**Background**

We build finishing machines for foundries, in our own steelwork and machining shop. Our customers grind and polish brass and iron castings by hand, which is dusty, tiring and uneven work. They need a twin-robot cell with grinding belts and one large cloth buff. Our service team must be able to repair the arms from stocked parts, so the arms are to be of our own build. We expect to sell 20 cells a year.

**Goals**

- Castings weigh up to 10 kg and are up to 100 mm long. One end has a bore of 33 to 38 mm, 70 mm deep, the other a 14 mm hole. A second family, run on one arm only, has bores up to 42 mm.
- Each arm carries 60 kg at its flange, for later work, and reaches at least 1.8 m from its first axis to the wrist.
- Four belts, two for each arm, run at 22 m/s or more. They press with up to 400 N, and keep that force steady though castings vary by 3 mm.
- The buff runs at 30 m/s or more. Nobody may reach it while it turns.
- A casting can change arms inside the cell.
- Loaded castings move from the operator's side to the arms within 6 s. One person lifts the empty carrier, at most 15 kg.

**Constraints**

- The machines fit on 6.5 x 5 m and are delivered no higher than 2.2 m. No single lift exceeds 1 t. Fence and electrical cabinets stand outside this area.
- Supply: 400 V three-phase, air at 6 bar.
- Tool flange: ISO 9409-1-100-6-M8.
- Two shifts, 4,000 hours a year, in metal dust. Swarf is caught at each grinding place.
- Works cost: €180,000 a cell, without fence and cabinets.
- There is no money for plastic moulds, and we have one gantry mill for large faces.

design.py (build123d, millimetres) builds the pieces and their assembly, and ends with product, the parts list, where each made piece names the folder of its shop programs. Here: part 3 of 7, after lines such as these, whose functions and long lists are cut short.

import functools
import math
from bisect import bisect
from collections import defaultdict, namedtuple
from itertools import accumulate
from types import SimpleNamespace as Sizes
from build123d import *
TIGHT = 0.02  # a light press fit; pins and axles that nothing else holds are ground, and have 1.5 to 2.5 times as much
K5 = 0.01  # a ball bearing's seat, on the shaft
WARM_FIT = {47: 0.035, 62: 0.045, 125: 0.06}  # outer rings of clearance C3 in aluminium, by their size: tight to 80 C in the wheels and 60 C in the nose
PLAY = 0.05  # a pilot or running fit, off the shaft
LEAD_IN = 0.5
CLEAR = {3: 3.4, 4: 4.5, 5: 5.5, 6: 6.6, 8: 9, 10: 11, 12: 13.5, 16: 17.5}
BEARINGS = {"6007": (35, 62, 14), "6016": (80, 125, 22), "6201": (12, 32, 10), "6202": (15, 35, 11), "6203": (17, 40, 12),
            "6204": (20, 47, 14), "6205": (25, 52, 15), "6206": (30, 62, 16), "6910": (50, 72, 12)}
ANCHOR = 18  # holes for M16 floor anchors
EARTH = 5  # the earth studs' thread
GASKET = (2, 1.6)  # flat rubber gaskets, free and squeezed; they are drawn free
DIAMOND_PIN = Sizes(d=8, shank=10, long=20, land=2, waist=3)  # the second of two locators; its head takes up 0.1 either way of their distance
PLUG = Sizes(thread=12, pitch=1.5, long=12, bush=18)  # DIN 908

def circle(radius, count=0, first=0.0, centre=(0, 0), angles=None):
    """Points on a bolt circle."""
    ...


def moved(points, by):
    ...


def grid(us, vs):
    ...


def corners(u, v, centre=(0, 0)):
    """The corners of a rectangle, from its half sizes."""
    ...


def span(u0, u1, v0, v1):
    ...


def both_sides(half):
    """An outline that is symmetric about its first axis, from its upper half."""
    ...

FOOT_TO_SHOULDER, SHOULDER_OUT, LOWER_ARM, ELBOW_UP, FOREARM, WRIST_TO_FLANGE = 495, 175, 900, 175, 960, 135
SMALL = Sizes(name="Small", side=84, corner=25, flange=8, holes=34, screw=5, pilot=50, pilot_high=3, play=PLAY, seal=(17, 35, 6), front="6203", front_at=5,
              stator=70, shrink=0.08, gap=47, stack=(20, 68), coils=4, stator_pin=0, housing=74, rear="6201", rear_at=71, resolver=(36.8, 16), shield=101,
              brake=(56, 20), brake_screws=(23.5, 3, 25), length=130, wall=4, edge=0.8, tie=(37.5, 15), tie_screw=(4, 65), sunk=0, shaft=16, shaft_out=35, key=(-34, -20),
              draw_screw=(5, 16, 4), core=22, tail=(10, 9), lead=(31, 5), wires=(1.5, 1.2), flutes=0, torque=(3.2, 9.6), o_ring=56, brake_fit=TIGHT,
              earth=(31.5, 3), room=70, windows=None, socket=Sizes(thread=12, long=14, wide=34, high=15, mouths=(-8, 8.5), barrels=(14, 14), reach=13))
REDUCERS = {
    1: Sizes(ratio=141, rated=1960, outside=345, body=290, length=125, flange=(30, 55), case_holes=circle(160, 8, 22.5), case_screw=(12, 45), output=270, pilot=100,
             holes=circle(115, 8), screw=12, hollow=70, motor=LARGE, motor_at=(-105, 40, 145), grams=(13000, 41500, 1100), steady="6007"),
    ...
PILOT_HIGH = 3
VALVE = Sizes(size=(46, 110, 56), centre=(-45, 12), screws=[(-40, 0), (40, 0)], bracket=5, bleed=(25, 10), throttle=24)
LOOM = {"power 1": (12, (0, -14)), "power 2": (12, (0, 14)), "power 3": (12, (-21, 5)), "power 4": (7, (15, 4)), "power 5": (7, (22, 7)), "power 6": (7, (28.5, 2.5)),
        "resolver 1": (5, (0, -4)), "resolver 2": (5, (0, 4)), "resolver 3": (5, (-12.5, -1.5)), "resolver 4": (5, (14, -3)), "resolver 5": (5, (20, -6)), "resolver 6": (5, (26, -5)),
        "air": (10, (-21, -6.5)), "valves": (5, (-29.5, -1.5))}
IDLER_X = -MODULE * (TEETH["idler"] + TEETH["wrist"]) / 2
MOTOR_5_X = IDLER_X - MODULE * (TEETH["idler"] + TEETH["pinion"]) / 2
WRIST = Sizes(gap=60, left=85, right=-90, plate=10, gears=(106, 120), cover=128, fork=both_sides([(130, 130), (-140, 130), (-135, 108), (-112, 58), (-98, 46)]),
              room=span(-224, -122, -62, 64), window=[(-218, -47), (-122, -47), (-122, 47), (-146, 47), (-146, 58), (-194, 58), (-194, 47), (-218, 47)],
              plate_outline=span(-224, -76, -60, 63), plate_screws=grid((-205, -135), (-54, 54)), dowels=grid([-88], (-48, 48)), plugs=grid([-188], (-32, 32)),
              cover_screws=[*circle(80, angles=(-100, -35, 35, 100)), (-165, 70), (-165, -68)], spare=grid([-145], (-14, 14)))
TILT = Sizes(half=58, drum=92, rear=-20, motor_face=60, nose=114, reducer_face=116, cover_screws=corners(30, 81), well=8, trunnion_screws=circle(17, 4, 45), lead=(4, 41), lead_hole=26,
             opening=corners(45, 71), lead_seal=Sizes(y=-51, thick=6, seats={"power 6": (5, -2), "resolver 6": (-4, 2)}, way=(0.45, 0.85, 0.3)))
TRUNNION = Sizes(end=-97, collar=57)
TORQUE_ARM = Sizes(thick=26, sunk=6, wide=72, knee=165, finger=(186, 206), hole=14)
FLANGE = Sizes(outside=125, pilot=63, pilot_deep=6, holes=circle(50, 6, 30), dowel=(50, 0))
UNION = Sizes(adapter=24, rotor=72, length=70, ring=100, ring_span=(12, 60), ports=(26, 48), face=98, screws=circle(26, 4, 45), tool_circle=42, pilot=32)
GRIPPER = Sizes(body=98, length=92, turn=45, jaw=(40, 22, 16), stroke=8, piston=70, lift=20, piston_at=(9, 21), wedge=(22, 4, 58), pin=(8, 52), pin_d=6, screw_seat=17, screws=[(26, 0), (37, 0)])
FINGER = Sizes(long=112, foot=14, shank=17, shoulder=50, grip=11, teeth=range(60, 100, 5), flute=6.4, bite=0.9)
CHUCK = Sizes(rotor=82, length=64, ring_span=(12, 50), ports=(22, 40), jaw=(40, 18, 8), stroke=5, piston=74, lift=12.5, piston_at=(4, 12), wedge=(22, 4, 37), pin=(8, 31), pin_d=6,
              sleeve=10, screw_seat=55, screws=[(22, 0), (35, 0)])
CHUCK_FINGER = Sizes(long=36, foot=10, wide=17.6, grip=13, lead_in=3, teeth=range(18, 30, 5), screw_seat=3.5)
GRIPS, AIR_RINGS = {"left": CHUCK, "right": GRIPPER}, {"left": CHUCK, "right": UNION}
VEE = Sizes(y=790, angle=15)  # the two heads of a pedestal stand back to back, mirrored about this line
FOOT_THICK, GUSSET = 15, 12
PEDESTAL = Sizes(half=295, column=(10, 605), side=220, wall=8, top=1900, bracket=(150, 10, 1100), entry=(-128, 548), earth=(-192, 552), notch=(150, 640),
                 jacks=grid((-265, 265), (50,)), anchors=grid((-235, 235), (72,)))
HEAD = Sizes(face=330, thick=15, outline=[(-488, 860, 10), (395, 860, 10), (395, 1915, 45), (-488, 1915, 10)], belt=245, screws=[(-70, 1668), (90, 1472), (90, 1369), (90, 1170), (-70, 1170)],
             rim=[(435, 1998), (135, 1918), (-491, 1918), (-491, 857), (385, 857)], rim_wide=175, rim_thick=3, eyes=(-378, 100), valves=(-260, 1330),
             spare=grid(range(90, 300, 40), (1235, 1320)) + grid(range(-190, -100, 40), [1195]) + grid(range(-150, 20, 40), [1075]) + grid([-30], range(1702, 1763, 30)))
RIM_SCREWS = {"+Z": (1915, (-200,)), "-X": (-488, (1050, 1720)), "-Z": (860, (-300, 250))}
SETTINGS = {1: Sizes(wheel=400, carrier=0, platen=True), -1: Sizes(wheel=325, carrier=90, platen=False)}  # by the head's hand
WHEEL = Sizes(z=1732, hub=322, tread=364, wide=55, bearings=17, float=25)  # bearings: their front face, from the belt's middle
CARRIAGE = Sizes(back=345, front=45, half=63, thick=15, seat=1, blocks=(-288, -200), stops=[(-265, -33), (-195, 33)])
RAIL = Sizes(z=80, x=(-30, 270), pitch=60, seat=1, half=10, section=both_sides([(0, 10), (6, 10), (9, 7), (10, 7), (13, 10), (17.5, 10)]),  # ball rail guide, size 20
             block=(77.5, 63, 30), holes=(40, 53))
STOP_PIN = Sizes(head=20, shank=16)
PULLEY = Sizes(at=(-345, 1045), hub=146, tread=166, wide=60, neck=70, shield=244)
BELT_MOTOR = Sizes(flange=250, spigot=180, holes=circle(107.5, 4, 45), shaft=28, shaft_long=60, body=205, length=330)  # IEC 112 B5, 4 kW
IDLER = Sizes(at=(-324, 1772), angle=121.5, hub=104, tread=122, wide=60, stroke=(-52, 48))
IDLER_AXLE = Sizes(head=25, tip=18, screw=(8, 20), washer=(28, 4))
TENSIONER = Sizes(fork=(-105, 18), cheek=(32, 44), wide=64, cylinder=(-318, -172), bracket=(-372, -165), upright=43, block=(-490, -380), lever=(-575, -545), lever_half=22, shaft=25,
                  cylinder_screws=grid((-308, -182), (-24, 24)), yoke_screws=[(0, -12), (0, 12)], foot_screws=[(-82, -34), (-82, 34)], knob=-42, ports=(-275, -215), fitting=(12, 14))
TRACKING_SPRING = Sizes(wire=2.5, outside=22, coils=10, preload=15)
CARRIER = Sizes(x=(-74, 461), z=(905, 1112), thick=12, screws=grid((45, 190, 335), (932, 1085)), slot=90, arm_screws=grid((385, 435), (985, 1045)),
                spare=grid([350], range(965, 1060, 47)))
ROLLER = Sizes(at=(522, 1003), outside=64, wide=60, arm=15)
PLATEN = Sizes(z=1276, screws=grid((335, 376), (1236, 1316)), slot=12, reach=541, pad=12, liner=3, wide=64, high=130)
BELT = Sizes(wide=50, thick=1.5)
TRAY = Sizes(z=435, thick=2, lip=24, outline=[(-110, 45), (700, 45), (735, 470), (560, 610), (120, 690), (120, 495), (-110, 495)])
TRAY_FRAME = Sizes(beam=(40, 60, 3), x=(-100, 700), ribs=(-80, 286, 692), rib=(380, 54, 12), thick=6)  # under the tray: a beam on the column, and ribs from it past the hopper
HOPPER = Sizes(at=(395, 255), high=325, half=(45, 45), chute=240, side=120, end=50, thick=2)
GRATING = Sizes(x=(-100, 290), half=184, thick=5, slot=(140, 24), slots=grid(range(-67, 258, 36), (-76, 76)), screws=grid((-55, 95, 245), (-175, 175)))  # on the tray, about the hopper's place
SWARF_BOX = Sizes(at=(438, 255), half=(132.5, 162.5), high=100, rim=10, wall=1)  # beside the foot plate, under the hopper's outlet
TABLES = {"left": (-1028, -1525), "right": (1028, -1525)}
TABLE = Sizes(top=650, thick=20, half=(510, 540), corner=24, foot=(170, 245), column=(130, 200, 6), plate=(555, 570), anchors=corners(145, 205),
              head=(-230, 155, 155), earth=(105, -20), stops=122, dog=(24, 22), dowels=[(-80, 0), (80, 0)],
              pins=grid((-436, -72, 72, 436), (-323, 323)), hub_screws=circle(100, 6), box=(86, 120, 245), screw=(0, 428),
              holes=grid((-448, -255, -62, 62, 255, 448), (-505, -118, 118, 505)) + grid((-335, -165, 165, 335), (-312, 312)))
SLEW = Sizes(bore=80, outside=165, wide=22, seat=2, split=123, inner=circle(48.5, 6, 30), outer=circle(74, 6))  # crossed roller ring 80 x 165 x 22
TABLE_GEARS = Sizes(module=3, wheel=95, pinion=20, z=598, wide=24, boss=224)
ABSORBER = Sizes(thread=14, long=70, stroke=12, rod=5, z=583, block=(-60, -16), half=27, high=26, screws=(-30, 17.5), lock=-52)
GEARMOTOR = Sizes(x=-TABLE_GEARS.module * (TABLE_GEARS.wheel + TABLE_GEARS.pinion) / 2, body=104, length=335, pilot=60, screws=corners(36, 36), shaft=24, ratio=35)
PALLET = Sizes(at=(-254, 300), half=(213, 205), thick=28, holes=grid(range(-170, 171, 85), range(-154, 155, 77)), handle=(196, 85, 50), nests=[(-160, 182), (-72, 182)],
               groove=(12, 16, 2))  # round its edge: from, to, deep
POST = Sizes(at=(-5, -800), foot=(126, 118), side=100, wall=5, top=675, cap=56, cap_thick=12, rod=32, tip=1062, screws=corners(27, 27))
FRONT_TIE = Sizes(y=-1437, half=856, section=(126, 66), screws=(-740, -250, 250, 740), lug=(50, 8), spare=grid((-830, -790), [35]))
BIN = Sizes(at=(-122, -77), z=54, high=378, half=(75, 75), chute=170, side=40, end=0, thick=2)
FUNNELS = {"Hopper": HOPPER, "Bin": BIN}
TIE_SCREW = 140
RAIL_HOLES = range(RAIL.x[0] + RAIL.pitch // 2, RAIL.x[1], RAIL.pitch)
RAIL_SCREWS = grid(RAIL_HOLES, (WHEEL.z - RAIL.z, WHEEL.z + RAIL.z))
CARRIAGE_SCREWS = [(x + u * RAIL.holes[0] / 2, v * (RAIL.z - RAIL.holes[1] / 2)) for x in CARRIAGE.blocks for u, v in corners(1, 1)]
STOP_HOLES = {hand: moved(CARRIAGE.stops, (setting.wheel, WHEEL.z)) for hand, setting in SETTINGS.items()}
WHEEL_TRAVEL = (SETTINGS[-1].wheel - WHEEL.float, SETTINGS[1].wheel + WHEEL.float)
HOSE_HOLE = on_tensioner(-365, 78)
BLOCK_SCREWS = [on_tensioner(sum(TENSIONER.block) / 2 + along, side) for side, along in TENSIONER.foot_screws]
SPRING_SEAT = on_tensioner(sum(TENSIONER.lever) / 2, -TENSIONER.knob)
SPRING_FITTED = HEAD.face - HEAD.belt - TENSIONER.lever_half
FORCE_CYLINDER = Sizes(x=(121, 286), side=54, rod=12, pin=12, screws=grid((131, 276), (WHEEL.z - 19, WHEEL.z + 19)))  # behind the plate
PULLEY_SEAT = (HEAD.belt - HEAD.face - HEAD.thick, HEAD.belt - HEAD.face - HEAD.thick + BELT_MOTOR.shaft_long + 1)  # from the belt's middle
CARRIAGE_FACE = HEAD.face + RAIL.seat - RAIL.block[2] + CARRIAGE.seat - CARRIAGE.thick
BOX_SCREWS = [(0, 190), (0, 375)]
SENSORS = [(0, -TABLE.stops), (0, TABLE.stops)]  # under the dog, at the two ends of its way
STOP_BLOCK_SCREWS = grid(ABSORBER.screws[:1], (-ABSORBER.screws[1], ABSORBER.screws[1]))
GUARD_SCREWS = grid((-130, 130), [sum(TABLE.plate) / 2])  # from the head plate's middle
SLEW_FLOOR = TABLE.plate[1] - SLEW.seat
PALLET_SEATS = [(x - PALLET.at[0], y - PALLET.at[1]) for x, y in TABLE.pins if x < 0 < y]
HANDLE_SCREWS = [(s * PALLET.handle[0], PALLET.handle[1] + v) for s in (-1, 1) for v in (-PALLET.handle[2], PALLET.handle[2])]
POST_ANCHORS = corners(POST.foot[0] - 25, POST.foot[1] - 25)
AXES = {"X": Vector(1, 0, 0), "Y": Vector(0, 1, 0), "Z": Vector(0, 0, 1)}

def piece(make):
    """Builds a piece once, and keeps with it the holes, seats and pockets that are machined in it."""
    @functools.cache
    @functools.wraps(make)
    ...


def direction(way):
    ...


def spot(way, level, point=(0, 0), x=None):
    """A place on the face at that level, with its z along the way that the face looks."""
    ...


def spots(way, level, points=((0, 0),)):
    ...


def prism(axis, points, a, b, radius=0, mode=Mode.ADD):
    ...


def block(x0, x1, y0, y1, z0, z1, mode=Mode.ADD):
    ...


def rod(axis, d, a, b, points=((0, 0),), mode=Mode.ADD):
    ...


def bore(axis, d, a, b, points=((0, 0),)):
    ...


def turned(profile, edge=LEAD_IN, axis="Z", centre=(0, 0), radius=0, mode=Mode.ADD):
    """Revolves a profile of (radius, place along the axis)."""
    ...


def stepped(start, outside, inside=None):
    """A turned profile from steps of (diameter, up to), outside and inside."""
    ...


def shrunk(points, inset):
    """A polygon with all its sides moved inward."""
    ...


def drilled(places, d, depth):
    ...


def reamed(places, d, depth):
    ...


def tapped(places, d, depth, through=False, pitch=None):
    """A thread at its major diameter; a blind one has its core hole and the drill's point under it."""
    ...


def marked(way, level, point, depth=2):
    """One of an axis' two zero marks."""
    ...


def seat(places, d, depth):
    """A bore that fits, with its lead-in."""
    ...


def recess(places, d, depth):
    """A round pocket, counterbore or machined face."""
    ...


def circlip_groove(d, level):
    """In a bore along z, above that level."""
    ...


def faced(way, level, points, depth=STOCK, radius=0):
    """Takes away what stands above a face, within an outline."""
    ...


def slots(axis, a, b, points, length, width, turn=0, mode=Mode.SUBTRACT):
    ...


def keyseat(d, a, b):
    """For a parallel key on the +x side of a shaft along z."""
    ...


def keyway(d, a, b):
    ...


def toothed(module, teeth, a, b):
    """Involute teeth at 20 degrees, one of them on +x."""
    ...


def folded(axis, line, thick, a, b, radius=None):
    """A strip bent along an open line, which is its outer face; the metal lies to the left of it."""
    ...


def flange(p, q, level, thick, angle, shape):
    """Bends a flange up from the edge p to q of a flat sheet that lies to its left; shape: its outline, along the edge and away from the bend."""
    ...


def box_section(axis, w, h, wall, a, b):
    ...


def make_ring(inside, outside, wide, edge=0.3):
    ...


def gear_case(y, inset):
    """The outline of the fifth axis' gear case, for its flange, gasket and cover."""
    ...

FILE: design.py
@piece
def make_gear_plate():
    """Carries the fifth motor and the idler's pin. A dowel and a diamond pin set the idler's mesh; its screws lie clear of the gears, round the window, and it is bedded in flange sealant."""
    w = WRIST
    motor = (MOTOR_5_X, 0)
    with BuildPart() as plate:
        prism("Y", w.plate_outline, w.left, w.left + w.plate, 14)
        seat(spots("-Y", w.left, [motor]), SMALL.pilot, w.plate)
        tapped(spots("-Y", w.left, corners(SMALL.holes, SMALL.holes, motor)), SMALL.screw, w.plate, True)
        reamed(spots("-Y", w.left, [(IDLER_X, 0)]), 10, w.plate)
        reamed(spots("-Y", w.left, w.dowels), 8, w.plate)
        drilled(spots("-Y", w.left, w.plate_screws), CLEAR[5], w.plate)
    return plate.part


@piece
def make_idler_pin():
    rise = WRIST.gears[0] + 2 - WRIST.left - WRIST.plate
    with BuildPart() as pin:
        turned(stepped(1 - WRIST.plate, [(10 + 1.5 * TIGHT, 0), (17, rise), (BEARINGS["6201"][0] + K5, rise + BEARINGS["6201"][2] + 1)]), 0.4)
    return pin.part


@piece
def make_wrist_cover():
    w, wall = WRIST, 3
    with BuildPart() as skin:
        loft([gear_case(w.left + GASKET[1], 0), gear_case(w.cover - 22, 1), gear_case(w.cover - 7, 6), gear_case(w.cover - 2, 15)], ruled=True)
    with BuildPart() as cover:
        add(skin.part)
        loft([gear_case(w.left, wall), gear_case(w.cover - 22, wall + 1), gear_case(w.cover - 9, wall + 6), gear_case(w.cover - 5.5, 16)], ruled=True, mode=Mode.SUBTRACT)
        rod("Y", 14, w.left, w.cover, w.cover_screws)  # the screws' wells are shut toward the grease
        rod("Y", PLUG.bush + 6, w.cover - 4 - PLUG.long, w.cover, w.plugs)
        add(skin.part, mode=Mode.INTERSECT)
        turned([(0, w.cover - 3), (64, w.cover - 3), (60, w.cover), (0, w.cover)], 0, "Y")
        bore("Y", 9.5, w.left + 20, w.cover, w.cover_screws)
        bore("Y", CLEAR[5], w.left, w.left + 20, w.cover_screws)
        bore("Y", PLUG.bush, w.cover - 2 - PLUG.long, w.cover, w.plugs)  # to fill and to vent
        bore("Y", PLUG.thread + 1, w.left, w.cover, w.plugs)
    return cover.part


@piece
def make_wrist_gasket():
    w = WRIST
    with BuildPart() as gasket:
        extrude(gear_case(w.left, 0), GASKET[0], dir=AXES["Y"])
        extrude(gear_case(w.left, 4.5), GASKET[0], dir=AXES["Y"], mode=Mode.SUBTRACT)
        rod("Y", 13, w.left, w.left + GASKET[0], w.cover_screws)
        bore("Y", CLEAR[5], w.left, w.left + GASKET[0], w.cover_screws)
    return gasket.part


@piece
def make_tilt_cover():
    """Shuts the sixth motor's room; a flange inside its rim presses the gasket."""
    t, wall = TILT, 3
    half, rim, seat_at = t.half - 0.5, t.rear - GASKET[1], t.rear - 8
    with BuildPart() as skin:
        turned([(0, -half), (t.drum - 1, -half, 4), (t.drum - 1, half, 4), (0, half)], 0, "Y")
        block(rim, 100, -70, 70, -100, 100, Mode.SUBTRACT)
    with BuildPart() as room:
        rod("Y", 2 * (t.drum - 1 - wall), wall - half, half - wall)
        block(seat_at, 100, -70, 70, -100, 100, Mode.SUBTRACT)
        bore("X", 13, -100, rim, t.cover_screws)  # the screws' wells
        prism("X", t.opening, seat_at - 1, rim, 9)
    with BuildPart() as cover:
        add(skin.part)
        add(room.part, mode=Mode.SUBTRACT)
        slots("X", -100, seat_at, [(y, z + math.copysign(t.well / 2, z)) for y, z in t.cover_screws], 2 * t.well, t.well, 90)  # open toward the outside
        bore("X", CLEAR[4], seat_at, rim, t.cover_screws)
        bore("Y", BEARINGS["6910"][0] + 2, -70, PILOT_HIGH + 1 - t.half)  # room for the trunnion
    return cover.part


@piece
def make_tilt_gasket():
    t = TILT
    with BuildPart() as gasket:
        prism("Z", corners(t.half - PILOT_HIGH - 1, t.drum - 5), 0, GASKET[0], 4)
        prism("Z", t.opening, 0, GASKET[0], 9, Mode.SUBTRACT)
        bore("Z", CLEAR[4], 0, GASKET[0], t.cover_screws)
    return gasket.part


@piece
def make_lead_seal():
    """Shuts the hole where the sixth motor's leads enter its room."""
    s = TILT.lead_seal
    with BuildPart() as seal:
        rod("Y", TILT.lead_hole, -s.thick / 2, s.thick / 2)
        for name, (x, z) in s.seats.items():
            with Locations(Plane((x, 0, z), z_dir=s.way)):
                Cylinder(LOOM[name][0] / 2, 30, mode=Mode.SUBTRACT)
    return seal.part


@piece
def make_trunnion():
    inside, _, wide = BEARINGS["6910"]
    tip = TILT.half - PILOT_HIGH
    with BuildPart() as trunnion:
        turned(stepped(tip, [(inside - PLAY, -WRIST.right - wide - 2), (inside + K5, -WRIST.right - 2), (TRUNNION.collar - 1, -TRUNNION.end)]))
        drilled(spots("+Z", -TRUNNION.end, TILT.trunnion_screws), CLEAR[5], -TRUNNION.end - tip)
    return trunnion.part


@piece
def make_torque_arm():
    """Turns with the fifth axis, and keeps the union's ring from turning with the flange."""
    a = TORQUE_ARM
    inner, outer, tip = TRUNNION.end, TRUNNION.end - a.thick, -UNION.ring / 2 + 6
    with BuildPart() as arm:
        prism("Z", [(-38, inner), (-38, outer), (a.knee, outer), (a.knee, inner + 8, 7), (a.finger[1], inner + 8), (a.finger[1], tip), (a.finger[0], tip), (a.finger[0], inner + 24, 7),
                    (a.knee - 16, inner + 24), (a.knee - 16, inner, 7)], -a.wide / 2, a.wide / 2)
        recess(spots("-Y", outer), 48, a.sunk)
        drilled(spots("-Y", outer + a.sunk, TILT.trunnion_screws), CLEAR[5], a.thick - a.sunk)
        recess(spots("-Y", outer + a.sunk, TILT.trunnion_screws), 10, a.sunk)
        drilled(spots("-Y", outer + a.sunk), a.hole, a.thick - a.sunk)
    return arm.part


@piece
def make_tool_flange():
    f, r = FLANGE, REDUCERS[6]
    thick = WRIST_TO_FLANGE - TILT.reducer_face
    with BuildPart() as plate:
        turned(stepped(0, [(f.outside, thick)], [(r.pilot, PILOT_HIGH + 1), (12, thick - f.pilot_deep), (f.pilot, thick)]))
        drilled(spots("+Z", thick - f.pilot_deep, r.holes), CLEAR[r.screw], thick - f.pilot_deep)
        recess(spots("+Z", thick - f.pilot_deep, r.holes), 11, 6.5)
        tapped(spots("+Z", thick, f.holes), 8, thick, True)
        reamed(spots("+Z", thick, [f.dowel]), 8, thick)
        marked("+Y", f.outside / 2, (0, thick / 2))
    return plate.part


@piece
def make_union_adapter():
    f, u = FLANGE, UNION
    with BuildPart() as adapter:
        turned(stepped(-4, [(f.pilot - PLAY, 0), (f.outside, u.adapter)], [(20, u.adapter - 3), (40, u.adapter)]))
        drilled(spots("+Z", u.adapter, f.holes), CLEAR[8], u.adapter)
        recess(spots("+Z", u.adapter, f.holes), 14, 9)
        reamed(spots("+Z", u.adapter, [f.dowel]), 8, u.adapter)
        tapped(spots("+Z", u.adapter, u.screws), 6, 14)
    return adapter.part


@piece
def make_dowel(d, length):
    with BuildPart() as dowel:
        turned(stepped(0, [(d, length)]))
    return dowel.part


@piece
def make_diamond_pin():
    """Its head is relieved along x, which points at the round dowel or the pilot."""
    p = DIAMOND_PIN
    with BuildPart() as pin:
        turned(stepped(0, [(p.d + TIGHT, p.shank), (p.d - PLAY, p.long)]))
        for side in (-1, 1):
            prism("Z", [(side * x, y) for x, y in both_sides([(p.waist, 0), (p.land / 2, p.d / 2), (p.d, p.d / 2)])], p.shank, p.long, mode=Mode.SUBTRACT)
    return pin.part

@piece
def make_union_rotor():
    u = UNION
    thick = u.length - u.ring_span[1] - 0.5
    with BuildPart() as rotor:
        turned(stepped(-2, [(40 - PLAY, 0), (u.rotor + 8, u.ring_span[0] - 0.5), (u.rotor, u.length - thick), (u.face, u.length)], [(16, u.length - PILOT_HIGH - 1), (u.pilot, u.length)]))
        drilled(spots("+Z", u.length, u.screws), CLEAR[6], u.length)
        recess(spots("+Z", u.length, u.screws), 11, 10)
        tapped(spots("+Z", u.length, circle(u.tool_circle, 4)), 6, thick, True)
        reamed(spots("+Z", u.length, circle(u.tool_circle, 1, GRIPPER.turn)), 8, thick)
    return rotor.part


@piece
def make_union_ring(side):
    """With a slot on +x for the torque arm's finger, and two air ports opposite."""
    u, a, r = UNION, TORQUE_ARM, AIR_RINGS[side]
    start = WRIST_TO_FLANGE + u.adapter
    with BuildPart() as ring:
        turned(stepped(r.ring_span[0], [(u.ring, r.ring_span[1])], [(r.rotor + 0.2, r.ring_span[1])]), 2)
        block(u.ring / 2 - 6, u.ring, -a.wide, a.wide, a.finger[0] - start - 0.2, a.finger[1] - start + 0.2, Mode.SUBTRACT)
        rod("X", 15, -u.ring / 2 - 12, -u.ring / 2 + 4, grid([0], r.ports))
    return ring.part


@piece
def make_gripper_body():
    g, u = GRIPPER, UNION
    half, (low, high) = g.jaw[1] / 2, g.piston_at
    with BuildPart() as gripper:
        turned(stepped(-PILOT_HIGH, [(u.pilot - PLAY, 0), (g.body, g.length - 22), (g.body + 4, g.length)]), 1)
        block(-60, 60, -half - 3.1, half + 3.1, g.length - 12.1, g.length - 5.9, Mode.SUBTRACT)
        block(-60, 60, -half - 0.1, half + 0.1, g.length - 6, g.length, Mode.SUBTRACT)
        bore("Z", g.piston + 0.1, low, high + g.lift)
        block(-g.wedge[0] - 4, g.wedge[0] + 4, -half - 0.1, half + 0.1, high, g.length - 12, Mode.SUBTRACT)
        drilled(spots("+Z", g.length, circle(u.tool_circle, 4, g.turn)), CLEAR[6], g.length)
        recess(spots("+Z", g.length, circle(u.tool_circle, 4, g.turn)), 10.5, g.length - g.screw_seat)
        reamed(spots("-Z", 0, [(u.tool_circle, 0)]), 8 + TIGHT, 13)
    return gripper.part


@piece
def make_gripper_piston(side):
    """The jaws' pins run in the two slanted slots of its wedge."""
    g = GRIPS[side]
    (half, thick, top), (x, z) = g.wedge, g.pin
    with BuildPart() as piston:
        turned(stepped(g.piston_at[0], [(g.piston, g.piston_at[1])]))
        block(-half, half, -thick, thick, g.piston_at[1], top)
        for way in (-1, 1):
            slots("Y", -thick, thick, [(way * (x + g.stroke / 2), z - g.lift / 2)], math.hypot(g.stroke, g.lift) + g.pin_d + 1, g.pin_d + 0.1, math.degrees(math.atan2(-g.lift, way * g.stroke)))
        if g is CHUCK:
            bore("Z", g.sleeve + 0.1, *g.piston_at, UNION.screws)
    return piston.part


@piece
def make_gripper_jaw(side):
    g = GRIPS[side]
    long, wide, high = g.jaw
    with BuildPart() as jaw:
        prism("X", [(-wide / 2 - 3, -12), (wide / 2 + 3, -12), (wide / 2 + 3, -6), (wide / 2, -6), (wide / 2, high - 12), (-wide / 2, high - 12), (-wide / 2, -6), (-wide / 2 - 3, -6)], 3, 3 + long)
        x, z = g.pin[0], g.pin[1] - g.length
        block(3, x + 6, -wide / 2, wide / 2, z - 5, -12)
        block(3, x + 6, -g.wedge[1] - 0.2, g.wedge[1] + 0.2, z - 5, -12, Mode.SUBTRACT)
        rod("Y", g.pin_d, -wide / 2, wide / 2, [(x, z)])
        tapped(spots("+Z", high - 12, g.screws), 6, min(high, 12), through=high <= 12)
    return jaw.part


@piece
def make_finger():
    """Spreads in a casting's bore of 31 to 44, which stops on its shoulder; the corners of its hardened teeth bite in."""
    f, (long, wide, _) = FINGER, GRIPPER.jaw
    with BuildPart() as finger:
        prism("Y", [(1, 0), (3 + long, 0), (3 + long, f.foot), (f.shank, f.foot, 3.5), (f.shank, f.shoulder), (f.grip, f.shoulder, 3.2), (f.grip, f.long - 12), (f.grip - 4, f.long), (1, f.long)],
              -wide / 2, wide / 2)
        bore("Y", f.flute, -wide / 2, wide / 2, grid([f.grip - f.bite + f.flute / 2], f.teeth))
        drilled(spots("-Z", 0, GRIPPER.screws), CLEAR[6], f.foot)
    return finger.part


@piece
def make_chuck_body():
    """Has the union's spigot and screw circle; its air ring runs between its two collars."""
    c, u = CHUCK, UNION
    half, (low, high) = c.jaw[1] / 2, c.piston_at
    with BuildPart() as chuck:
        turned(stepped(-2, [(40 - PLAY, 0), (c.rotor + 8, c.ring_span[0] - 0.5), (c.rotor, c.ring_span[1] + 0.5), (u.face, c.length)]))
        block(-60, 60, -half - 3.1, half + 3.1, c.length - 12.1, c.length - 5.9, Mode.SUBTRACT)
        block(-60, 60, -half - 0.1, half + 0.1, c.length - 6, c.length, Mode.SUBTRACT)
        block(-c.wedge[0] - 4, c.wedge[0] + 4, -half - 0.1, half + 0.1, high, c.length - 12, Mode.SUBTRACT)
        bore("Z", c.piston + 0.1, low, high + c.lift)
        rod("Z", c.sleeve, low, high + c.lift, u.screws)
        drilled(spots("+Z", c.length, u.screws), CLEAR[6], c.length)
        recess(spots("+Z", c.length, u.screws), 10.5, c.length - c.screw_seat)
    return chuck.part


@piece
def make_chuck_finger():
    """Spreads in a casting's bore of 32 to 39, which stops on its foot; the corners of its hardened teeth bite in."""
    f, end = CHUCK_FINGER, 3 + CHUCK.jaw[0]
    with BuildPart() as finger:
        prism("Y", [(1, 0), (end, 0), (end, f.foot), (f.grip, f.foot, FINGER.flute / 2), (f.grip, f.long - f.lead_in), (f.grip - f.lead_in / 2, f.long), (1, f.long)], -f.wide / 2, f.wide / 2)
        bore("Y", FINGER.flute, -f.wide / 2, f.wide / 2, grid([f.grip - FINGER.bite + FINGER.flute / 2], f.teeth))
        drilled(spots("+Z", f.foot, CHUCK.screws), CLEAR[6], f.foot)
        recess(spots("+Z", f.foot, CHUCK.screws), 11, f.foot - f.screw_seat)
    return finger.part


# ---------------------------------------------------------------- belt grinders: pedestal
@piece
def make_tube(w, h, wall, length):
    with BuildPart() as tube:
        box_section("Z", w, h, wall, 0, length)
    return tube.part


@piece
def make_gusset(reach, high, top):
    """Stands on z = 0 against x = 0."""
    with BuildPart() as gusset:
        prism("Y", [(8, 0), (reach, 0), (reach, top[1]), (top[0], high), (0, high), (0, 8)], -GUSSET / 2, GUSSET / 2)
    return gusset.part


def in_vee(point):
    """A point of the front head, in the foot plate's own coordinates."""
    p = Vector(point[0], point[1] - VEE.y).rotate(Axis.Z, VEE.angle)
    return p.X, p.Y


@piece
def make_pedestal_foot():
    p, slope = PEDESTAL, math.tan(math.radians(VEE.angle))
    front = [in_vee(q) for q in ((-p.notch[0], VEE.y + p.notch[0] * slope), (-p.half, p.notch[1]), (-p.half, 0), (p.half, 0), (p.half, VEE.y - p.half * slope))]
    twice = lambda points: [(u, side * v) for u, v in map(in_vee, points) for side in (-1, 1)]
    with BuildPart() as foot:
        prism("Z", front + [(u, -v) for u, v in front[3:0:-1]], 0, FOOT_THICK, 6)
        bore("Z", 48, 0, FOOT_THICK, twice([p.entry]))  # cables and air come up here
        bore("Z", ANCHOR, 0, FOOT_THICK, twice(p.anchors))
        tapped(spots("+Z", FOOT_THICK, twice(p.jacks)), 12, FOOT_THICK, True)
        tapped(spots("+Z", FOOT_THICK, twice([p.earth])), EARTH, 8)
    return foot.part


@piece
def make_head_bracket():
    p = PEDESTAL
    deep, wall, low = p.bracket
    with BuildPart() as bracket:
        box_section("Z", deep, p.side, wall, low, p.top)
        tapped(spots("+X", deep / 2, sorted({(s * (x - p.column[0]), z) for x, z in HEAD.screws for s in (-1, 1)})), 10, wall, True)
    return bracket.part


@piece
def make_column_cap():
    p = PEDESTAL
    with BuildPart() as cap:
        prism("Z", span(-p.side / 2 + 3, p.side / 2 + p.bracket[0] - 3, 3 - p.side / 2, p.side / 2 - 3), 0, 6, 14)
        bore("Z", 10, 0, 6, [(0, 0), ((p.side + p.bracket[0]) / 2, 0)])  # vents
    return cap.part


def funnel_walls(f):
    """A funnel's plates, by name: their places, and their lower and upper ends and slant height. Their inner faces meet in the corners, which are welded."""
    (a, b), walls = f.half, defaultdict(list)
    for name, out, near, run in (("chute", "+X", a, f.chute), ("end", "-X", a, f.end), ("side", "+Y", b, f.side), ("side", "-Y", b, f.side)):
        slope = direction(out) * run + Vector(0, 0, f.high)
        normal = (direction(out) * f.high - Vector(0, 0, run)).normalized()
        ends = (-a, a, -a - f.end, a + f.chute) if name == "side" else (-b, b, -b - f.side, b + f.side)
        place = Plane(direction(out) * near + normal * f.thick / 2, x_dir=AXES["X" if name == "side" else "Y"], z_dir=slope).location
        walls[name].append((place, normal, (*ends, slope.length)))
    return walls


@piece
def make_funnel_wall(funnel, name):
    f = FUNNELS[funnel]
    u0, u1, v0, v1, slant = funnel_walls(f)[name][0][2]
    with BuildPart() as wall:
        prism("Y", [(u0, 0), (u1, 0), (v1, slant), (v0, slant)], -f.thick / 2, f.thick / 2)
    return wall.part


@piece
def make_bin_floor():
    with BuildPart() as floor:
        prism("Z", corners(*BIN.half), -BIN.thick, 0)
    return floor.part


@piece
def make_tray(hand):
    t, h, (a, b) = TRAY, HOPPER, HOPPER.half
    with BuildPart() as tray:
        prism("Z", t.outline, 0, t.thick)
        prism("Z", moved(span(8 - a - h.end, a + h.chute - 8, 8 - b - h.side, b + h.side - 8), h.at), 0, t.thick, 4, Mode.SUBTRACT)
        for k in (0, 1, 2, 3, 6):
            p, q = Vector(*t.outline[k]), Vector(*t.outline[(k + 1) % 7])
            relief = (q - p).normalized() * 2 * t.thick
            flange(tuple(p + relief)[:2], tuple(q - relief)[:2], 0, t.thick, 90, span(0, (q - p).length - 4 * t.thick, 0, t.lip))
        if hand < 0:
            mirror(about=Plane.XZ, mode=Mode.REPLACE)
        tapped(spots("+Z", t.thick, moved(GRATING.screws, (h.at[0], hand * h.at[1]))), 4, t.thick, True)
    return tray.part


@piece
def make_hopper_grating():
    """Stops dropped castings, which could jam in the hopper's outlet."""
    g = GRATING
    with BuildPart() as grating:
        prism("Z", span(*g.x, -g.half, g.half), 0, g.thick, 6)
        slots("Z", 0, g.thick, g.slots, *g.slot, 90)
        bore("Z", CLEAR[4], 0, g.thick, g.screws)
    return grating.part


@piece
def make_swarf_box():
    b = SWARF_BOX
    u, v = (half - b.rim for half in b.half)
    with BuildPart() as box:
        prism("Z", corners(*b.half), b.high - b.wall, b.high, 30)
        prism("Z", corners(u, v), 0, b.high, 20)
        prism("Z", corners(u - b.wall, v - b.wall), b.wall, b.high, 20 - b.wall, Mode.SUBTRACT)
    return box.part


@piece
def make_tray_rib():
    """Hangs under z = 0 against x = 0."""
    (long, root, toe), half = TRAY_FRAME.rib, TRAY_FRAME.thick / 2
    with BuildPart() as rib:
        prism("Y", [(0, 0), (long, 0), (long, -toe, 4), (0, -root)], -half, half)
    return rib.part


@piece
def make_jack_screw():
    """Levels the foot, which is then grouted and anchored."""
    with BuildPart() as jack:
        turned(stepped(-55, [(12, 0)]), 1.2)
        prism("Z", circle(3.46, 6), -5, 0, mode=Mode.SUBTRACT)
    return jack.part


# ---------------------------------------------------------------- belt grinders: head
@piece
def make_head_plate():
    h, half = HEAD, HEAD.thick / 2
    motor = moved(BELT_MOTOR.holes, PULLEY.at)
    with BuildPart() as plate:
        prism("Y", h.outline, -half, half)
        slots("Y", -half, half, [(WHEEL_TRAVEL[1], WHEEL.z)], 2 * (WHEEL_TRAVEL[1] - WHEEL_TRAVEL[0] + 16), 30)
        bore("Y", BELT_MOTOR.spigot + 0.3, -half, half, [PULLEY.at])
        bore("Y", CLEAR[12], -half, half, motor)
        bore("Y", CLEAR[10], -half, half, h.screws)
        reamed(spots("-Y", -half, STOP_HOLES[1] + STOP_HOLES[-1]), STOP_PIN.shank, h.thick)
        bore("Y", 24, -half, half, [HOSE_HOLE])
        for d, points in ((5, moved(VALVE.screws, h.valves) + RAIL_SCREWS), (6, FORCE_CYLINDER.screws), (8, h.spare), (10, CARRIER.screws + PLATEN.screws + BLOCK_SCREWS + [SPRING_SEAT])):
            tapped(spots("-Y", -half, points), d, h.thick, True)
        for side, face in grid((-1, 1), (-1, 1)):  # the rails' seats, on both faces for either hand; the lower rail lies against its seat's edge
            z = WHEEL.z + side * RAIL.z
            faced("+Y" if face > 0 else "-Y", face * (half - RAIL.seat), span(RAIL.x[0] - 10, RAIL.x[1] + 10, z - RAIL.half - (side > 0), z + RAIL.half + 1), RAIL.seat, 9)
        tapped(spots("+Z", RIM_SCREWS["+Z"][0], [(x, 0) for x in h.eyes]), 10, 20)
        for way, (level, along) in RIM_SCREWS.items():
            tapped(spots(way, level, [(0, a) if way == "-X" else (a, 0) for a in along]), 6, 16)
    return plate.part


@piece
def make_guard_rim():
    """The front row of holes takes the belt door, which is off."""
    h, half = HEAD, HEAD.rim_wide / 2
    rows = (half - h.thick / 2, h.thick / 2 - half)
    with BuildPart() as rim:
        folded("Y", h.rim, h.rim_thick, -half, half, 4)
        for way, (level, along) in RIM_SCREWS.items():
            bore(way[1], 7, level - 4, level + 4, grid(rows, along) if way == "-X" else grid(along, rows))
        bore("Z", 10.5, h.rim[1][1] - 4, h.rim[1][1] + 4, grid(h.eyes, rows))
    return rim.part


@piece
def make_eye_bolt():
    with BuildPart() as eye:
        turned(stepped(-17, [(10, 0), (25, 8)]), 1)
        with Locations(spot("+Y", 0, (0, 27))):
            Torus(17.5, 5)
    return eye.part


@piece
def make_belt_motor():
    m = BELT_MOTOR
    with BuildPart() as motor:
        turned([(0, -m.length), (m.body / 2 - 8, -m.length, 24), (m.body / 2 - 8, -m.length + 85), (m.body / 2 - 22, -m.length + 85), (m.body / 2 - 22, -14), (m.flange / 2, -14),
                (m.flange / 2, 0), (m.spigot / 2, 0), (m.spigot / 2, 4), (m.spigot / 2 - 12, 4), (m.spigot / 2 - 12, -3), (0, -3)], 0)
        with Locations((0, 0, -145)), PolarLocations(m.body / 2 - 18, 16, 11.25):
            Box(18, 4, 200)
        prism("X", corners(50, 55, (0, -110)), 70, 150, 10)
        bore("Z", 36, -220, 4)
        drilled(spots("-Z", -14, m.holes), 14.5, 14)
    return motor.part


@piece
def make_belt_motor_shaft():
    m = BELT_MOTOR
    with BuildPart() as shaft:
        turned(stepped(-219.5, [(35.6, 0), (m.shaft, m.shaft_long)]))
        keyseat(m.shaft, 5, 55)
        tapped(spots("+Z", m.shaft_long), 10, 22)
    return shaft.part


@piece
def make_dust_shield():
    p = PULLEY
    with BuildPart() as shield:
        turned([(p.neck / 2 + 3, 0), (p.shield / 2, 0), (p.shield / 2, 18), (p.shield / 2 - 26, 18), (p.shield / 2 - 34, 28), (p.neck / 2 + 3, 28)], 1)
        tapped(spots("+Z", 18, BELT_MOTOR.holes), 12, 18, True)
    return shield.part


def crowned(hub, wide, crown):
    return [(hub / 2 - crown, -wide / 2), (hub / 2, -wide / 6), (hub / 2, wide / 6), (hub / 2 - crown, wide / 2)]


@piece
def make_drive_pulley():
    p, d = PULLEY, BELT_MOTOR.shaft
    back, front = PULLEY_SEAT
    with BuildPart() as pulley:
        turned(stepped(back, [(p.neck, -p.wide / 2), (p.hub, p.wide / 2)], [(d - TIGHT, front), (46, p.wide / 2 - 5), (p.hub - 22, p.wide / 2)]))
        keyway(d, back, front)
        drilled(spots("+Z", p.wide / 2 - 5, circle(46, 6, 30)), 13, p.wide - 5)
    return pulley.part


@piece
def make_tread(inside, outside, wide, edge=LEAD_IN):
    """Vulcanised on its hub, whose chamfered edges it fills, and then cut true with it."""
    with BuildPart() as tread:
        rod("Z", outside, -wide / 2, wide / 2)
        turned(stepped(-wide / 2, [(inside, wide / 2)]), edge, mode=Mode.SUBTRACT)
    return tread.part


@piece
def make_washer(outside, d, thick):
    with BuildPart() as washer:
        rod("Z", outside, 0, thick)
        bore("Z", CLEAR[d], 0, thick)
    return washer.part


@piece
def make_wheel_hub():
    w = WHEEL
    _, outside, wide = BEARINGS["6206"]
    floor = w.bearings - 2 * wide
    with BuildPart() as hub:
        rod("Z", w.hub, -w.wide / 2, w.wide / 2)
        recess(spots("+Z", w.wide / 2), w.hub - 26, 4)
        recess(spots("-Z", -w.wide / 2), w.hub - 26, 8)
        seat(spots("+Z", w.wide / 2 - 4), outside - WARM_FIT[outside], w.wide / 2 - 4 - floor)
        recess(spots("+Z", floor), outside - 8, floor + w.wide / 2 - 8)
        circlip_groove(outside, w.bearings)
    return hub.part


@piece
def make_wheel_axle():
    """From the belt's middle toward the front. The wheel slides off it with its bearings; the force cylinder's eye floats on the pin at its rear end."""
    inside, _, wide = BEARINGS["6206"]
    face, tip = HEAD.belt - CARRIAGE_FACE, WHEEL.bearings
    eye = HEAD.belt - HEAD.face - HEAD.thick - FORCE_CYLINDER.side / 2
    with BuildPart() as axle:
        turned(stepped(eye - 10, [(FORCE_CYLINDER.pin, eye + 9), (24, face - CARRIAGE.thick), (25 + 2 * TIGHT, face), (45, face + 10), (inside + 8, tip - 2 * wide), (inside - K5, tip - 0.5)]))
        tapped(spots("+Z", tip - 0.5), 12, 24)
    return axle.part


@piece
def make_carriage():
    c, half = CARRIAGE, CARRIAGE.thick / 2
    with BuildPart() as carriage:
        prism("Y", span(-c.back, c.front, -c.half, c.half), -half, half, 4)
        slots("Y", -half, half, c.stops, 2 * WHEEL.float + STOP_PIN.head, STOP_PIN.head + 1)
        drilled(spots("-Y", -half, CARRIAGE_SCREWS), CLEAR[6], c.thick)
        reamed(spots("-Y", -half), 25, c.thick)
        for side, face in grid((-1, 1), (-1, 1)):  # the blocks' seats, on both faces for either hand
            edges_ = side * (RAIL.z - RAIL.block[1] / 2 - 0.5), side * (c.half + 25)
            faced("+Y" if face > 0 else "-Y", face * (half - c.seat), span(-c.back - 15, c.blocks[1] + 50, *edges_), c.seat, 10.5)
    return carriage.part


@piece
def make_rail():
    high = max(RAIL.section)[0]
    with BuildPart() as rail:
        prism("X", [(y, z) for z, y in RAIL.section], *RAIL.x)
        drilled(spots("+Z", high, grid(RAIL_HOLES, [0])), 6, high)
        recess(spots("+Z", high, grid(RAIL_HOLES, [0])), 9.5, 8.5)
    return rail.part


@piece
def make_rail_block():
    long, wide, high = RAIL.block
    with BuildPart() as runner:
        block(-long / 2, long / 2, -22, 22, 4.6, high - 1)
        block(-28, 28, -wide / 2, wide / 2, high - 10, high)
        prism("X", shrunk([(y, z) for z, y in RAIL.section], -PLAY), -long, long, mode=Mode.SUBTRACT)
        tapped(spots("+Z", high, corners(RAIL.holes[0] / 2, RAIL.holes[1] / 2)), 6, 10, True)
    return runner.part


@piece
def make_stop_pin(high, long):
    with BuildPart() as pin:
        turned(stepped(-long, [(STOP_PIN.shank + 1.5 * TIGHT, 0), (STOP_PIN.head, high)]))
    return pin.part


@piece
def make_force_cylinder():
    c, half = FORCE_CYLINDER, FORCE_CYLINDER.side / 2
    with BuildPart() as cylinder:
        prism("X", corners(half, half), *c.x, 4)
        bore("X", c.rod + 0.2, c.x[0] + 4, c.x[1])
        drilled(spots("+Y", half, [(x, z - WHEEL.z) for x, z in c.screws]), CLEAR[6], c.side)
    return cylinder.part


@piece
def make_force_rod():
    """The cylinder guides it; its eye slides along the axle's pin, so that the plates' thickness can't bind it."""
    with BuildPart() as piston:
        rod("X", FORCE_CYLINDER.rod - 0.1, FORCE_CYLINDER.x[0] + 8 - WHEEL_TRAVEL[0], -8)
        rod("Y", 26, -6, 6)
        bore("Y", FORCE_CYLINDER.pin + 2 * PLAY, -6, 6)
    return piston.part


@piece
def make_free_wheel(outside, wide, number, crown):
    """An idler's hub or a small roller, on two bearings side by side."""
    _, seat_d, seat_wide = BEARINGS[number]
    with BuildPart() as wheel:
        rim = crowned(outside, wide, crown) if crown else [(outside / 2, -wide / 2), (outside / 2, wide / 2)]
        turned(rim + stepped(-wide / 2, [(0, 0)], [(seat_d - 6, -seat_wide), (seat_d - (TIGHT if crown else WARM_FIT[seat_d]), seat_wide + 6), (seat_d + 2, wide / 2)])[2:])
        circlip_groove(seat_d, seat_wide)
        if not crown:
            drilled(spots("+Z", wide / 2, circle(38, 6, 30)), 9, wide)
    return wheel.part


@piece
def make_idler_axle():
    """It slides through fork and bearings, whose inner rings stand still under the belt's pull; a screw draws rings and spacer against the rear cheek."""
    inside, _, wide = BEARINGS["6204"]
    a, (inner, outer) = IDLER_AXLE, TENSIONER.cheek
    with BuildPart() as axle:
        turned(stepped(1 - outer, [(a.tip - PLAY, 1 - inner), (inside - K5, wide), (a.head - PLAY, outer)]))
        tapped(spots("-Z", 1 - outer), a.screw[0], 18)
    return axle.part


@piece
def make_idler_spacer():
    inside, _, wide = BEARINGS["6204"]
    with BuildPart() as spacer:
        turned(stepped(-TENSIONER.cheek[0], [(IDLER_AXLE.head, -wide)], [(inside + 0.3, -wide)]))
    return spacer.part


def make_idler_washer():
    outside, thick = IDLER_AXLE.washer
    return make_washer(outside, IDLER_AXLE.screw[0], thick)


@piece
def make_fork():
    t = TENSIONER
    (back, tip), (inner, outer) = t.fork, t.cheek
    with BuildPart() as fork:
        prism("Y", both_sides([(back, outer, 2), (tip + 6, outer, 2), (tip + 6, inner, 0), (back + 20, inner, 11)]), -t.wide / 2, t.wide / 2)
        reamed(spots("+Z", outer), IDLER_AXLE.head, outer - inner)
        reamed(spots("+Z", -inner), IDLER_AXLE.tip, outer - inner)
        drilled(spots("-X", back, t.yoke_screws), CLEAR[8], 20)
    return fork.part


@piece
def make_tension_cylinder():
    t, half = TENSIONER, TENSIONER.wide / 2
    with BuildPart() as cylinder:
        prism("X", corners(half, half), *t.cylinder, 5)
        for y in (-10, 10):
            block(*t.cylinder, y - 2, y + 2, half - 3, half, Mode.SUBTRACT)
        rod("Y", t.fitting[0], half, half + t.fitting[1], grid(t.ports, [0]))
        bore("X", 16.2, t.cylinder[0] + 4, t.cylinder[1], [(-10, 0), (10, 0)])
        drilled(spots("+Z", half, t.cylinder_screws), CLEAR[6], t.wide)
        recess(spots("+Z", half, t.cylinder_screws), 11, 7)
    return cylinder.part


@piece
def make_tension_rods():
    t = TENSIONER
    with BuildPart() as rods:
        prism("X", corners(24, 22), t.fork[0] - 14, t.fork[0], 4)
        rod("X", 16, t.cylinder[0] + 6 - IDLER.stroke[0], t.fork[0] - 14, [(-10, 0), (10, 0)])
        tapped(spots("+X", t.fork[0], t.yoke_screws), 8, 14, True)
    return rods.part


@piece
def make_tension_bracket():
    t, half = TENSIONER, TENSIONER.wide / 2
    back, tip = t.bracket
    with BuildPart() as bracket:
        prism("Y", [(back, -half - 22), (tip, -half - 22), (tip, -half), (back + t.upright, -half, 11), (back + t.upright, 28), (back, 28)], -38, 38)
        reamed(spots("-X", back), t.shaft, t.upright)
        tapped(spots("+Z", -half, t.cylinder_screws), 6, 22, True)
    return bracket.part


@piece
def make_tracking_shaft():
    """Its collar puts the tensioner's thrust on the pivot block."""
    t = TENSIONER
    with BuildPart() as shaft:
        turned(stepped(t.lever[0], [(20 + 2 * TIGHT, t.lever[1]), (t.shaft - PLAY, t.block[1]), (t.shaft + 7, t.bracket[0]), (t.shaft + 2.5 * TIGHT, t.bracket[0] + t.upright - 1)]))
    return shaft.part


@piece
def make_pivot_block():
    """The tensioner tilts in it to steer the belt; its bore runs along y."""
    t, drop = TENSIONER, HEAD.belt - HEAD.face
    half = (t.block[1] - t.block[0]) / 2
    with BuildPart() as pivot:
        prism("Y", [(-102, drop), (35, drop), (35, 20), (23, 32), (-23, 32), (-35, 20), (-35, drop + 20, 11), (-102, drop + 20)], -half, half)
        reamed(spots("+Y", half), t.shaft, 2 * half)
        drilled(spots("-Z", drop, t.foot_screws), CLEAR[10], 20)
        tapped(spots("+Z", 32), 8, 22, True)
    return pivot.part


@piece
def make_set_screw(d, length):
    with BuildPart() as screw:
        turned(stepped(-length, [(d, 0)]), 0.1 * d)
        prism("Z", circle(0.29 * d, 6), -0.4 * d, 0, mode=Mode.SUBTRACT)
    return screw.part


@piece
def make_tracking_lever():
    t = TENSIONER
    half = (t.lever[1] - t.lever[0]) / 2
    with BuildPart() as lever:
        prism("Y", corners(16 - t.knob, t.lever_half), -half, half, 6)
        reamed(spots("+Y", half), 20, 2 * half)
        tapped(spots("+Z", t.lever_half, [(t.knob, 0)]), 10, 2 * t.lever_half, True)
        tapped(spots("-Z", -t.lever_half, [(-t.knob, 0)]), 10, 16)
    return lever.part


def make_tracking_spring():
    s = TRACKING_SPRING
    return make_ring(s.outside - 2 * s.wire, s.outside, SPRING_FITTED, 0)


@piece
def make_star_knob():
    with BuildPart() as knob:
        turned([(0, 0), (11, 0), (13, 14), (32, 18), (32, 32, 4), (0, 34)], 0)
        bore("Z", 20, 10, 40, circle(37, 6, 30))
        turned(stepped(HEAD.belt - HEAD.face - 40, [(10, 0)]), 1)
    return knob.part


@piece
def make_carrier():
    c, half = CARRIER, CARRIER.thick / 2
    with BuildPart() as carrier:
        prism("Y", span(*c.x, *c.z), -half, half, 4)
        slots("Y", -half, half, [(x - c.slot / 2, z) for x, z in c.screws], c.slot + CLEAR[10], CLEAR[10])
        tapped(spots("-Y", -half, c.arm_screws + c.spare), 8, c.thick, True)
    return carrier.part


@piece
def make_roller_arm():
    r, half = ROLLER, ROLLER.arm / 2
    x, z = r.at
    with BuildPart() as arm:
        prism("Y", [(368, z - 60), (x - 46, z - 60), (x - 46, z - 76), (x - 28, z - 76), (x - 28, z - 26), (x + 22, z - 26), (x + 22, z + 26), (x - 28, z + 26), (x - 28, z + 100), (x - 46, z + 100),
                    (x - 46, z + 84), (368, z + 84)], -half, half, 4)
        prism("Y", span(x - 70, x - 46, z - 36, z + 60), -half, half, 4, Mode.SUBTRACT)
        drilled(spots("-Y", -half, CARRIER.arm_screws), CLEAR[8], r.arm)
        reamed(spots("-Y", -half, [r.at]), 16, r.arm)
    return arm.part


@piece
def make_roller_axle():
    """The inner rings stand still under the belt's pull: they slide on, and the end screw clamps them against the shoulder."""
    inside, _, wide = BEARINGS["6202"]
    face = HEAD.belt - HEAD.face + CARRIER.thick + ROLLER.arm
    with BuildPart() as axle:
        turned(stepped(face - ROLLER.arm + 1, [(16 + 1.5 * TIGHT, face), (26, -ROLLER.wide / 2 - 2), (inside + 5, -wide), (inside - K5, wide - 0.5)]))
        tapped(spots("+Z", wide - 0.5), 8, 16)
    return axle.part


@piece
def make_platen_arm():
    p = PLATEN
    with BuildPart() as arm:
        prism("Y", both_sides([(316, p.high / 2, 3), (400, p.high / 2, 3), (400, 24, 6), (p.reach, 24, 0)]), -7.5, 7.5)
        slots("Y", -7.5, 7.5, [(x, z - p.z) for x, z in p.screws], CLEAR[10] + p.slot, CLEAR[10])
        tapped(spots("+X", p.reach, [(0, -13), (0, 13)]), 6, 16)
    return arm.part


@piece
def make_platen():
    """Backs the belt's free span; its x runs toward the front."""
    p, front = PLATEN, HEAD.face - HEAD.belt - 7.5
    with BuildPart() as platen:
        prism("Z", both_sides([(-10, 24, 3), (front - p.wide / 2, 24, 6), (front - p.wide / 2, p.high / 2, 3), (front + p.wide / 2, p.high / 2, 3)]), 0, p.pad)
        drilled(spots("+Z", p.pad, [(0, -13), (0, 13)]), CLEAR[6], p.pad)
    return platen.part


@piece
def make_platen_pad():
    """The belt slides on it; both ends lead in."""
    p = PLATEN
    with BuildPart() as pad:
        prism("X", [(-p.high / 2, 0), (p.high / 2, 0), (p.high / 2, 1), (p.high / 2 - 12, p.liner), (12 - p.high / 2, p.liner), (-p.high / 2, 1)], 3 - p.wide / 2, p.wide / 2 - 3)
    return pad.part


def belt_round(wheels, thick, wide):
    """A closed band round wheels of (x, z, radius), listed anticlockwise."""
    def loop(grow):
        lines = []
        for (x0, z0, r0), (x1, z1, r1) in zip(wheels, wheels[1:] + wheels[:1]):
            normal = math.atan2(z1 - z0, x1 - x0) - math.acos((r0 - r1) / math.hypot(x1 - x0, z1 - z0))
            out = Vector(math.cos(normal), 0, math.sin(normal))
            lines.append(Edge.make_line(Vector(x0, -wide / 2, z0) + out * (r0 + grow), Vector(x1, -wide / 2, z1) + out * (r1 + grow)))
        return Wire([e for a, b in zip(lines, lines[1:] + lines[:1]) for e in (a, Edge.make_tangent_arc(a @ 1, a % 1, b @ 0))])
    extrude(Face(loop(thick), [loop(0)]), wide, dir=(0, 1, 0))


@piece
def make_abrasive_belt(hand):
    setting = SETTINGS[hand]
    with BuildPart() as belt:
        belt_round([(*PULLEY.at, PULLEY.tread / 2), (ROLLER.at[0] + setting.carrier, ROLLER.at[1], ROLLER.outside / 2), (setting.wheel, WHEEL.z, WHEEL.tread / 2), (*IDLER.at, IDLER.tread / 2)],
                   BELT.thick, BELT.wide)
    return belt.part


# ---------------------------------------------------------------- turntables
@piece
def make_table_foot():
    with BuildPart() as foot:
        prism("Z", corners(*TABLE.foot), 0, FOOT_THICK, 6)
        bore("Z", ANCHOR, 0, FOOT_THICK, TABLE.anchors)
        tapped(spots("+Z", FOOT_THICK, [TABLE.earth]), EARTH, 8)
        tapped(spots("+Z", FOOT_THICK, grid((-TIE_SCREW, TIE_SCREW), (FRONT_TIE.y - TABLES["left"][1],))), 12, FOOT_THICK, True)
    return foot.part


@piece
def make_table_column():
    w, h, wall = TABLE.column
    with BuildPart() as column:
        box_section("Z", w, h, wall, FOOT_THICK, TABLE.plate[0])
        tapped(spots("+X", w / 2, BOX_SCREWS), 6, wall, True)
        tapped(spots("-Y", -h / 2, [TABLE.screw]), 10, wall, True)
    return column.part


@piece
def make_table_head():
    low, high = TABLE.plate
    motor, (left, right, half) = (GEARMOTOR.x, 0), TABLE.head
    with BuildPart() as plate:
        prism("Z", span(left, right, -half, half), low, high, 5)
        seat(spots("+Z", high), SLEW.outside + PLAY, SLEW.seat)
        recess(spots("+Z", SLEW_FLOOR), 40, SLEW_FLOOR - low)
        seat(spots("+Z", high, [motor]), GEARMOTOR.pilot + PLAY, high - low)
        drilled(spots("+Z", high, moved(GEARMOTOR.screws, motor)), CLEAR[8], high - low)
        tapped(spots("+Z", high, SLEW.outer), 8, high - low, True)
        tapped(spots("+Z", high, SENSORS), 12, high - low, True, 1)
        tapped(spots("+Z", high, [p for end in SENSORS for p in moved(STOP_BLOCK_SCREWS, end)]), 10, high - low, True)
        for way, side in (("+Y", half), ("-Y", -half)):
            tapped(spots(way, side, moved(GUARD_SCREWS, ((left + right) / 2, 0))), 5, 12)
    return plate.part


@piece
def make_stop_block():
    """Holds a shock absorber, whose thread sets that end of the index; a set screw from the table's side locks it."""
    a = ABSORBER
    with BuildPart() as holder:
        prism("Z", span(*a.block, -a.half, a.half), 0, a.high, 3)
        drilled(spots("+Z", a.high, STOP_BLOCK_SCREWS), CLEAR[10], a.high)
        recess(spots("+Z", a.high, STOP_BLOCK_SCREWS), 17, 10)
        tapped(spots("+X", a.block[1], [(0, a.z - TABLE.plate[1])]), a.thread, a.block[1] - a.block[0], True, 1.5)
        tapped(spots("+Y", a.half, [(a.lock, a.z - TABLE.plate[1])]), 6, 2 * a.half, True)
    return holder.part


@piece
def make_shock_absorber():
    """Its nose, at z = 0, is the fixed stop; a key turns it by its tail."""
    a = ABSORBER
    with BuildPart() as absorber:
        turned(stepped(-a.long, [(a.thread, 0)], [(0, -3 * a.stroke), (a.rod + 0.1, 0)]))
        prism("Z", circle(3.46, 6), -a.long, 6 - a.long, mode=Mode.SUBTRACT)
    return absorber.part


@piece
def make_gear_guard():
    """One half of the wall round the table's gears. It ends 4 under the top, and comes off sideways to set the stops and grease the gears."""
    left, right, half = TABLE.head
    a, b = (right - left) / 2 + 2.5, half + 2
    with BuildPart() as guard:
        folded("Z", [(a, 0.5), (a, b), (-a, b), (-a, 0.5)], 2, TABLE.plate[0] - 4, TABLE.top - TABLE.thick - 4)
        bore("Y", CLEAR[5], half - 1, b + 1, GUARD_SCREWS)
    return guard.part

@piece
def make_slewing_ring(turning):
    s = SLEW
    with BuildPart() as ring:
        if turning:
            turned(stepped(1, [(s.split - 0.2, s.wide + 1)], [(s.bore, s.wide + 1)]))
            tapped(spots("+Z", s.wide + 1, s.inner), 8, s.wide, True)
        else:
            turned(stepped(0, [(s.outside, s.wide)], [(s.split + 0.2, s.wide)]))
            drilled(spots("+Z", s.wide, s.outer), CLEAR[8], s.wide)
            recess(spots("+Z", s.wide, s.outer), 14, 9)
    return ring.part


@piece
def make_table_gear():
    g = TABLE_GEARS
    low, high = SLEW_FLOOR + SLEW.wide + 1, TABLE.top - TABLE.thick
    with BuildPart() as gear:
        toothed(g.module, g.wheel, g.z, g.z + g.wide)
        rod("Z", SLEW.split - 4, low, g.z)
        rod("Z", g.boss, g.z + g.wide, high)
        turned(stepped(low - PILOT_HIGH, [(SLEW.bore - PLAY, low + 1)]))
        bore("Z", 60, low - PILOT_HIGH, high)
        drilled(spots("+Z", high, SLEW.inner), CLEAR[8], high - low)
        recess(spots("+Z", high, SLEW.inner), 14, 12)
        tapped(spots("+Z", high, TABLE.hub_screws), 10, high - g.z, True)
        reamed(spots("+Z", g.z + g.wide, SENSORS[:1]), STOP_PIN.shank, g.wide)
        reamed(spots("+Z", high, TABLE.dowels), 8, high - g.z)
    return gear.part


@piece
def make_gearmotor():
    """Hangs below its flange, which is at z = 0."""
    m, r = GEARMOTOR, GEARMOTOR.body / 2
    with BuildPart() as motor:
        turned([(0, -m.length), (r, -m.length, 18), (r, -m.length + 92), (r - 9, -m.length + 92), (r - 9, -100), (0, -100)], 0)
        with Locations((0, 0, -172)), PolarLocations(r - 7, 12, 15):
            Box(12, 5, 144)
        prism("Z", corners(48, 48), -100, 0, 10)
        rod("Z", m.pilot, 0, 4)
        prism("X", corners(36, 40, (0, -150)), -88, -36, 6)
        bore("Z", 33, -60, 4)
        tapped(spots("+Z", 0, m.screws), 8, 18)
    return motor.part


@piece
def make_end_switch():
    with BuildPart() as switch:
        turned(stepped(-62, [(9, -50), (12, 0)]))
    return switch.part


@piece
def make_terminal_box():
    deep, wide, high = TABLE.box
    with BuildPart() as box:
        prism("Z", corners(wide / 2, high / 2), 0, deep - 14, 6)
        prism("Z", corners(wide / 2 - 3, high / 2 - 3), 3, deep - 14, 4, Mode.SUBTRACT)
        bore("Z", CLEAR[6], 0, 3, [(0, z - sum(p[1] for p in BOX_SCREWS) / 2) for _, z in BOX_SCREWS])
        for x in (-35, 35):
            prism("Z", corners(10, high / 2 - 20, (x, 0)), 3, 52)  # rows of terminals
        bore("Y", 12, -high, 20 - high / 2, [(-35, 40), (35, 40)])
        bore("Y", 12, high / 2 - 20, high, [(-35, 40), (35, 40)])
    return box.part


@piece
def make_terminal_lid():
    deep, wide, high = TABLE.box
    with BuildPart() as lid:
        prism("Z", corners(wide / 2, high / 2), deep - 14, deep, 6)
        chamfer(lid.edges().group_by(Axis.Z)[-1], 2)
        prism("Z", corners(wide / 2 - 3, high / 2 - 3), deep - 14, deep - 3, 4, Mode.SUBTRACT)
    return lid.part


@piece
def make_table_top():
    t, (a, b), c = TABLE, TABLE.half, TABLE.corner
    with BuildPart() as top:
        prism("Z", both_sides([(a, b - c), (a - c, b), (c - a, b), (-a, b - c)]), -t.thick, 0)
        drilled(spots("+Z", 0, t.hub_screws), CLEAR[10], t.thick)
        recess(spots("+Z", 0, t.hub_screws), 17, 11)
        reamed(spots("+Z", 0, t.pins), 12, t.thick)
        reamed(spots("+Z", 0, t.dowels), 8, t.thick)
        tapped(spots("+Z", 0, t.holes), 12, t.thick, True)
    return top.part


@piece
def make_pallet_pin():
    with BuildPart() as pin:
        turned([(0, -18), (6 + TIGHT, -18), (6 + TIGHT, 0), (12 - PLAY, 0), (12 - PLAY, 10), (5, 20), (0, 20)])
    return pin.part


@piece
def make_pallet():
    p = PALLET
    with BuildPart() as pallet:
        prism("Z", corners(*p.half), 0, p.thick, 5)
        low, high, deep = p.groove
        prism("Z", corners(*p.half), low, high, mode=Mode.SUBTRACT)
        prism("Z", corners(*(half - deep for half in p.half)), low, high, 5 - deep)
        seat(spots("-Z", 0, PALLET_SEATS), 24, 22)
        tapped(spots("+Z", p.thick, [q for q in p.holes if min(math.dist(q, s) for s in PALLET_SEATS) > 20]), 10, p.thick, True)
        tapped(spots("+Z", p.thick, HANDLE_SCREWS + p.nests), 6, 14)
    return pallet.part


@piece
def make_handle():
    half = PALLET.handle[2]
    with BuildPart() as handle:
        prism("X", [(-half - 11, 0), (11 - half, 0), (11 - half, 26, 8), (half - 11, 26, 8), (half - 11, 0), (half + 11, 0), (half + 11, 42, 18), (-half - 11, 42, 18)], -13, 13)
        bore("Z", CLEAR[6], 0, 10, [(0, -half), (0, half)])
        bore("Z", 11, 10, 50, [(0, -half), (0, half)])
    return handle.part


@piece
def make_nest():
    with BuildPart() as nest:
        prism("Z", corners(30, 17), 0, 15, 4)
        drilled(spots("+Z", 15), CLEAR[6], 15)
        recess(spots("+Z", 15), 11, 7)
    return nest.part


# ---------------------------------------------------------------- regrip post and floor ties
@piece
def make_post_foot():
    with BuildPart() as foot:
        prism("Z", corners(*POST.foot), 0, FOOT_THICK, 6)
        bore("Z", 20, 0, FOOT_THICK)  # vent
        bore("Z", ANCHOR, 0, FOOT_THICK, POST_ANCHORS)
    return foot.part
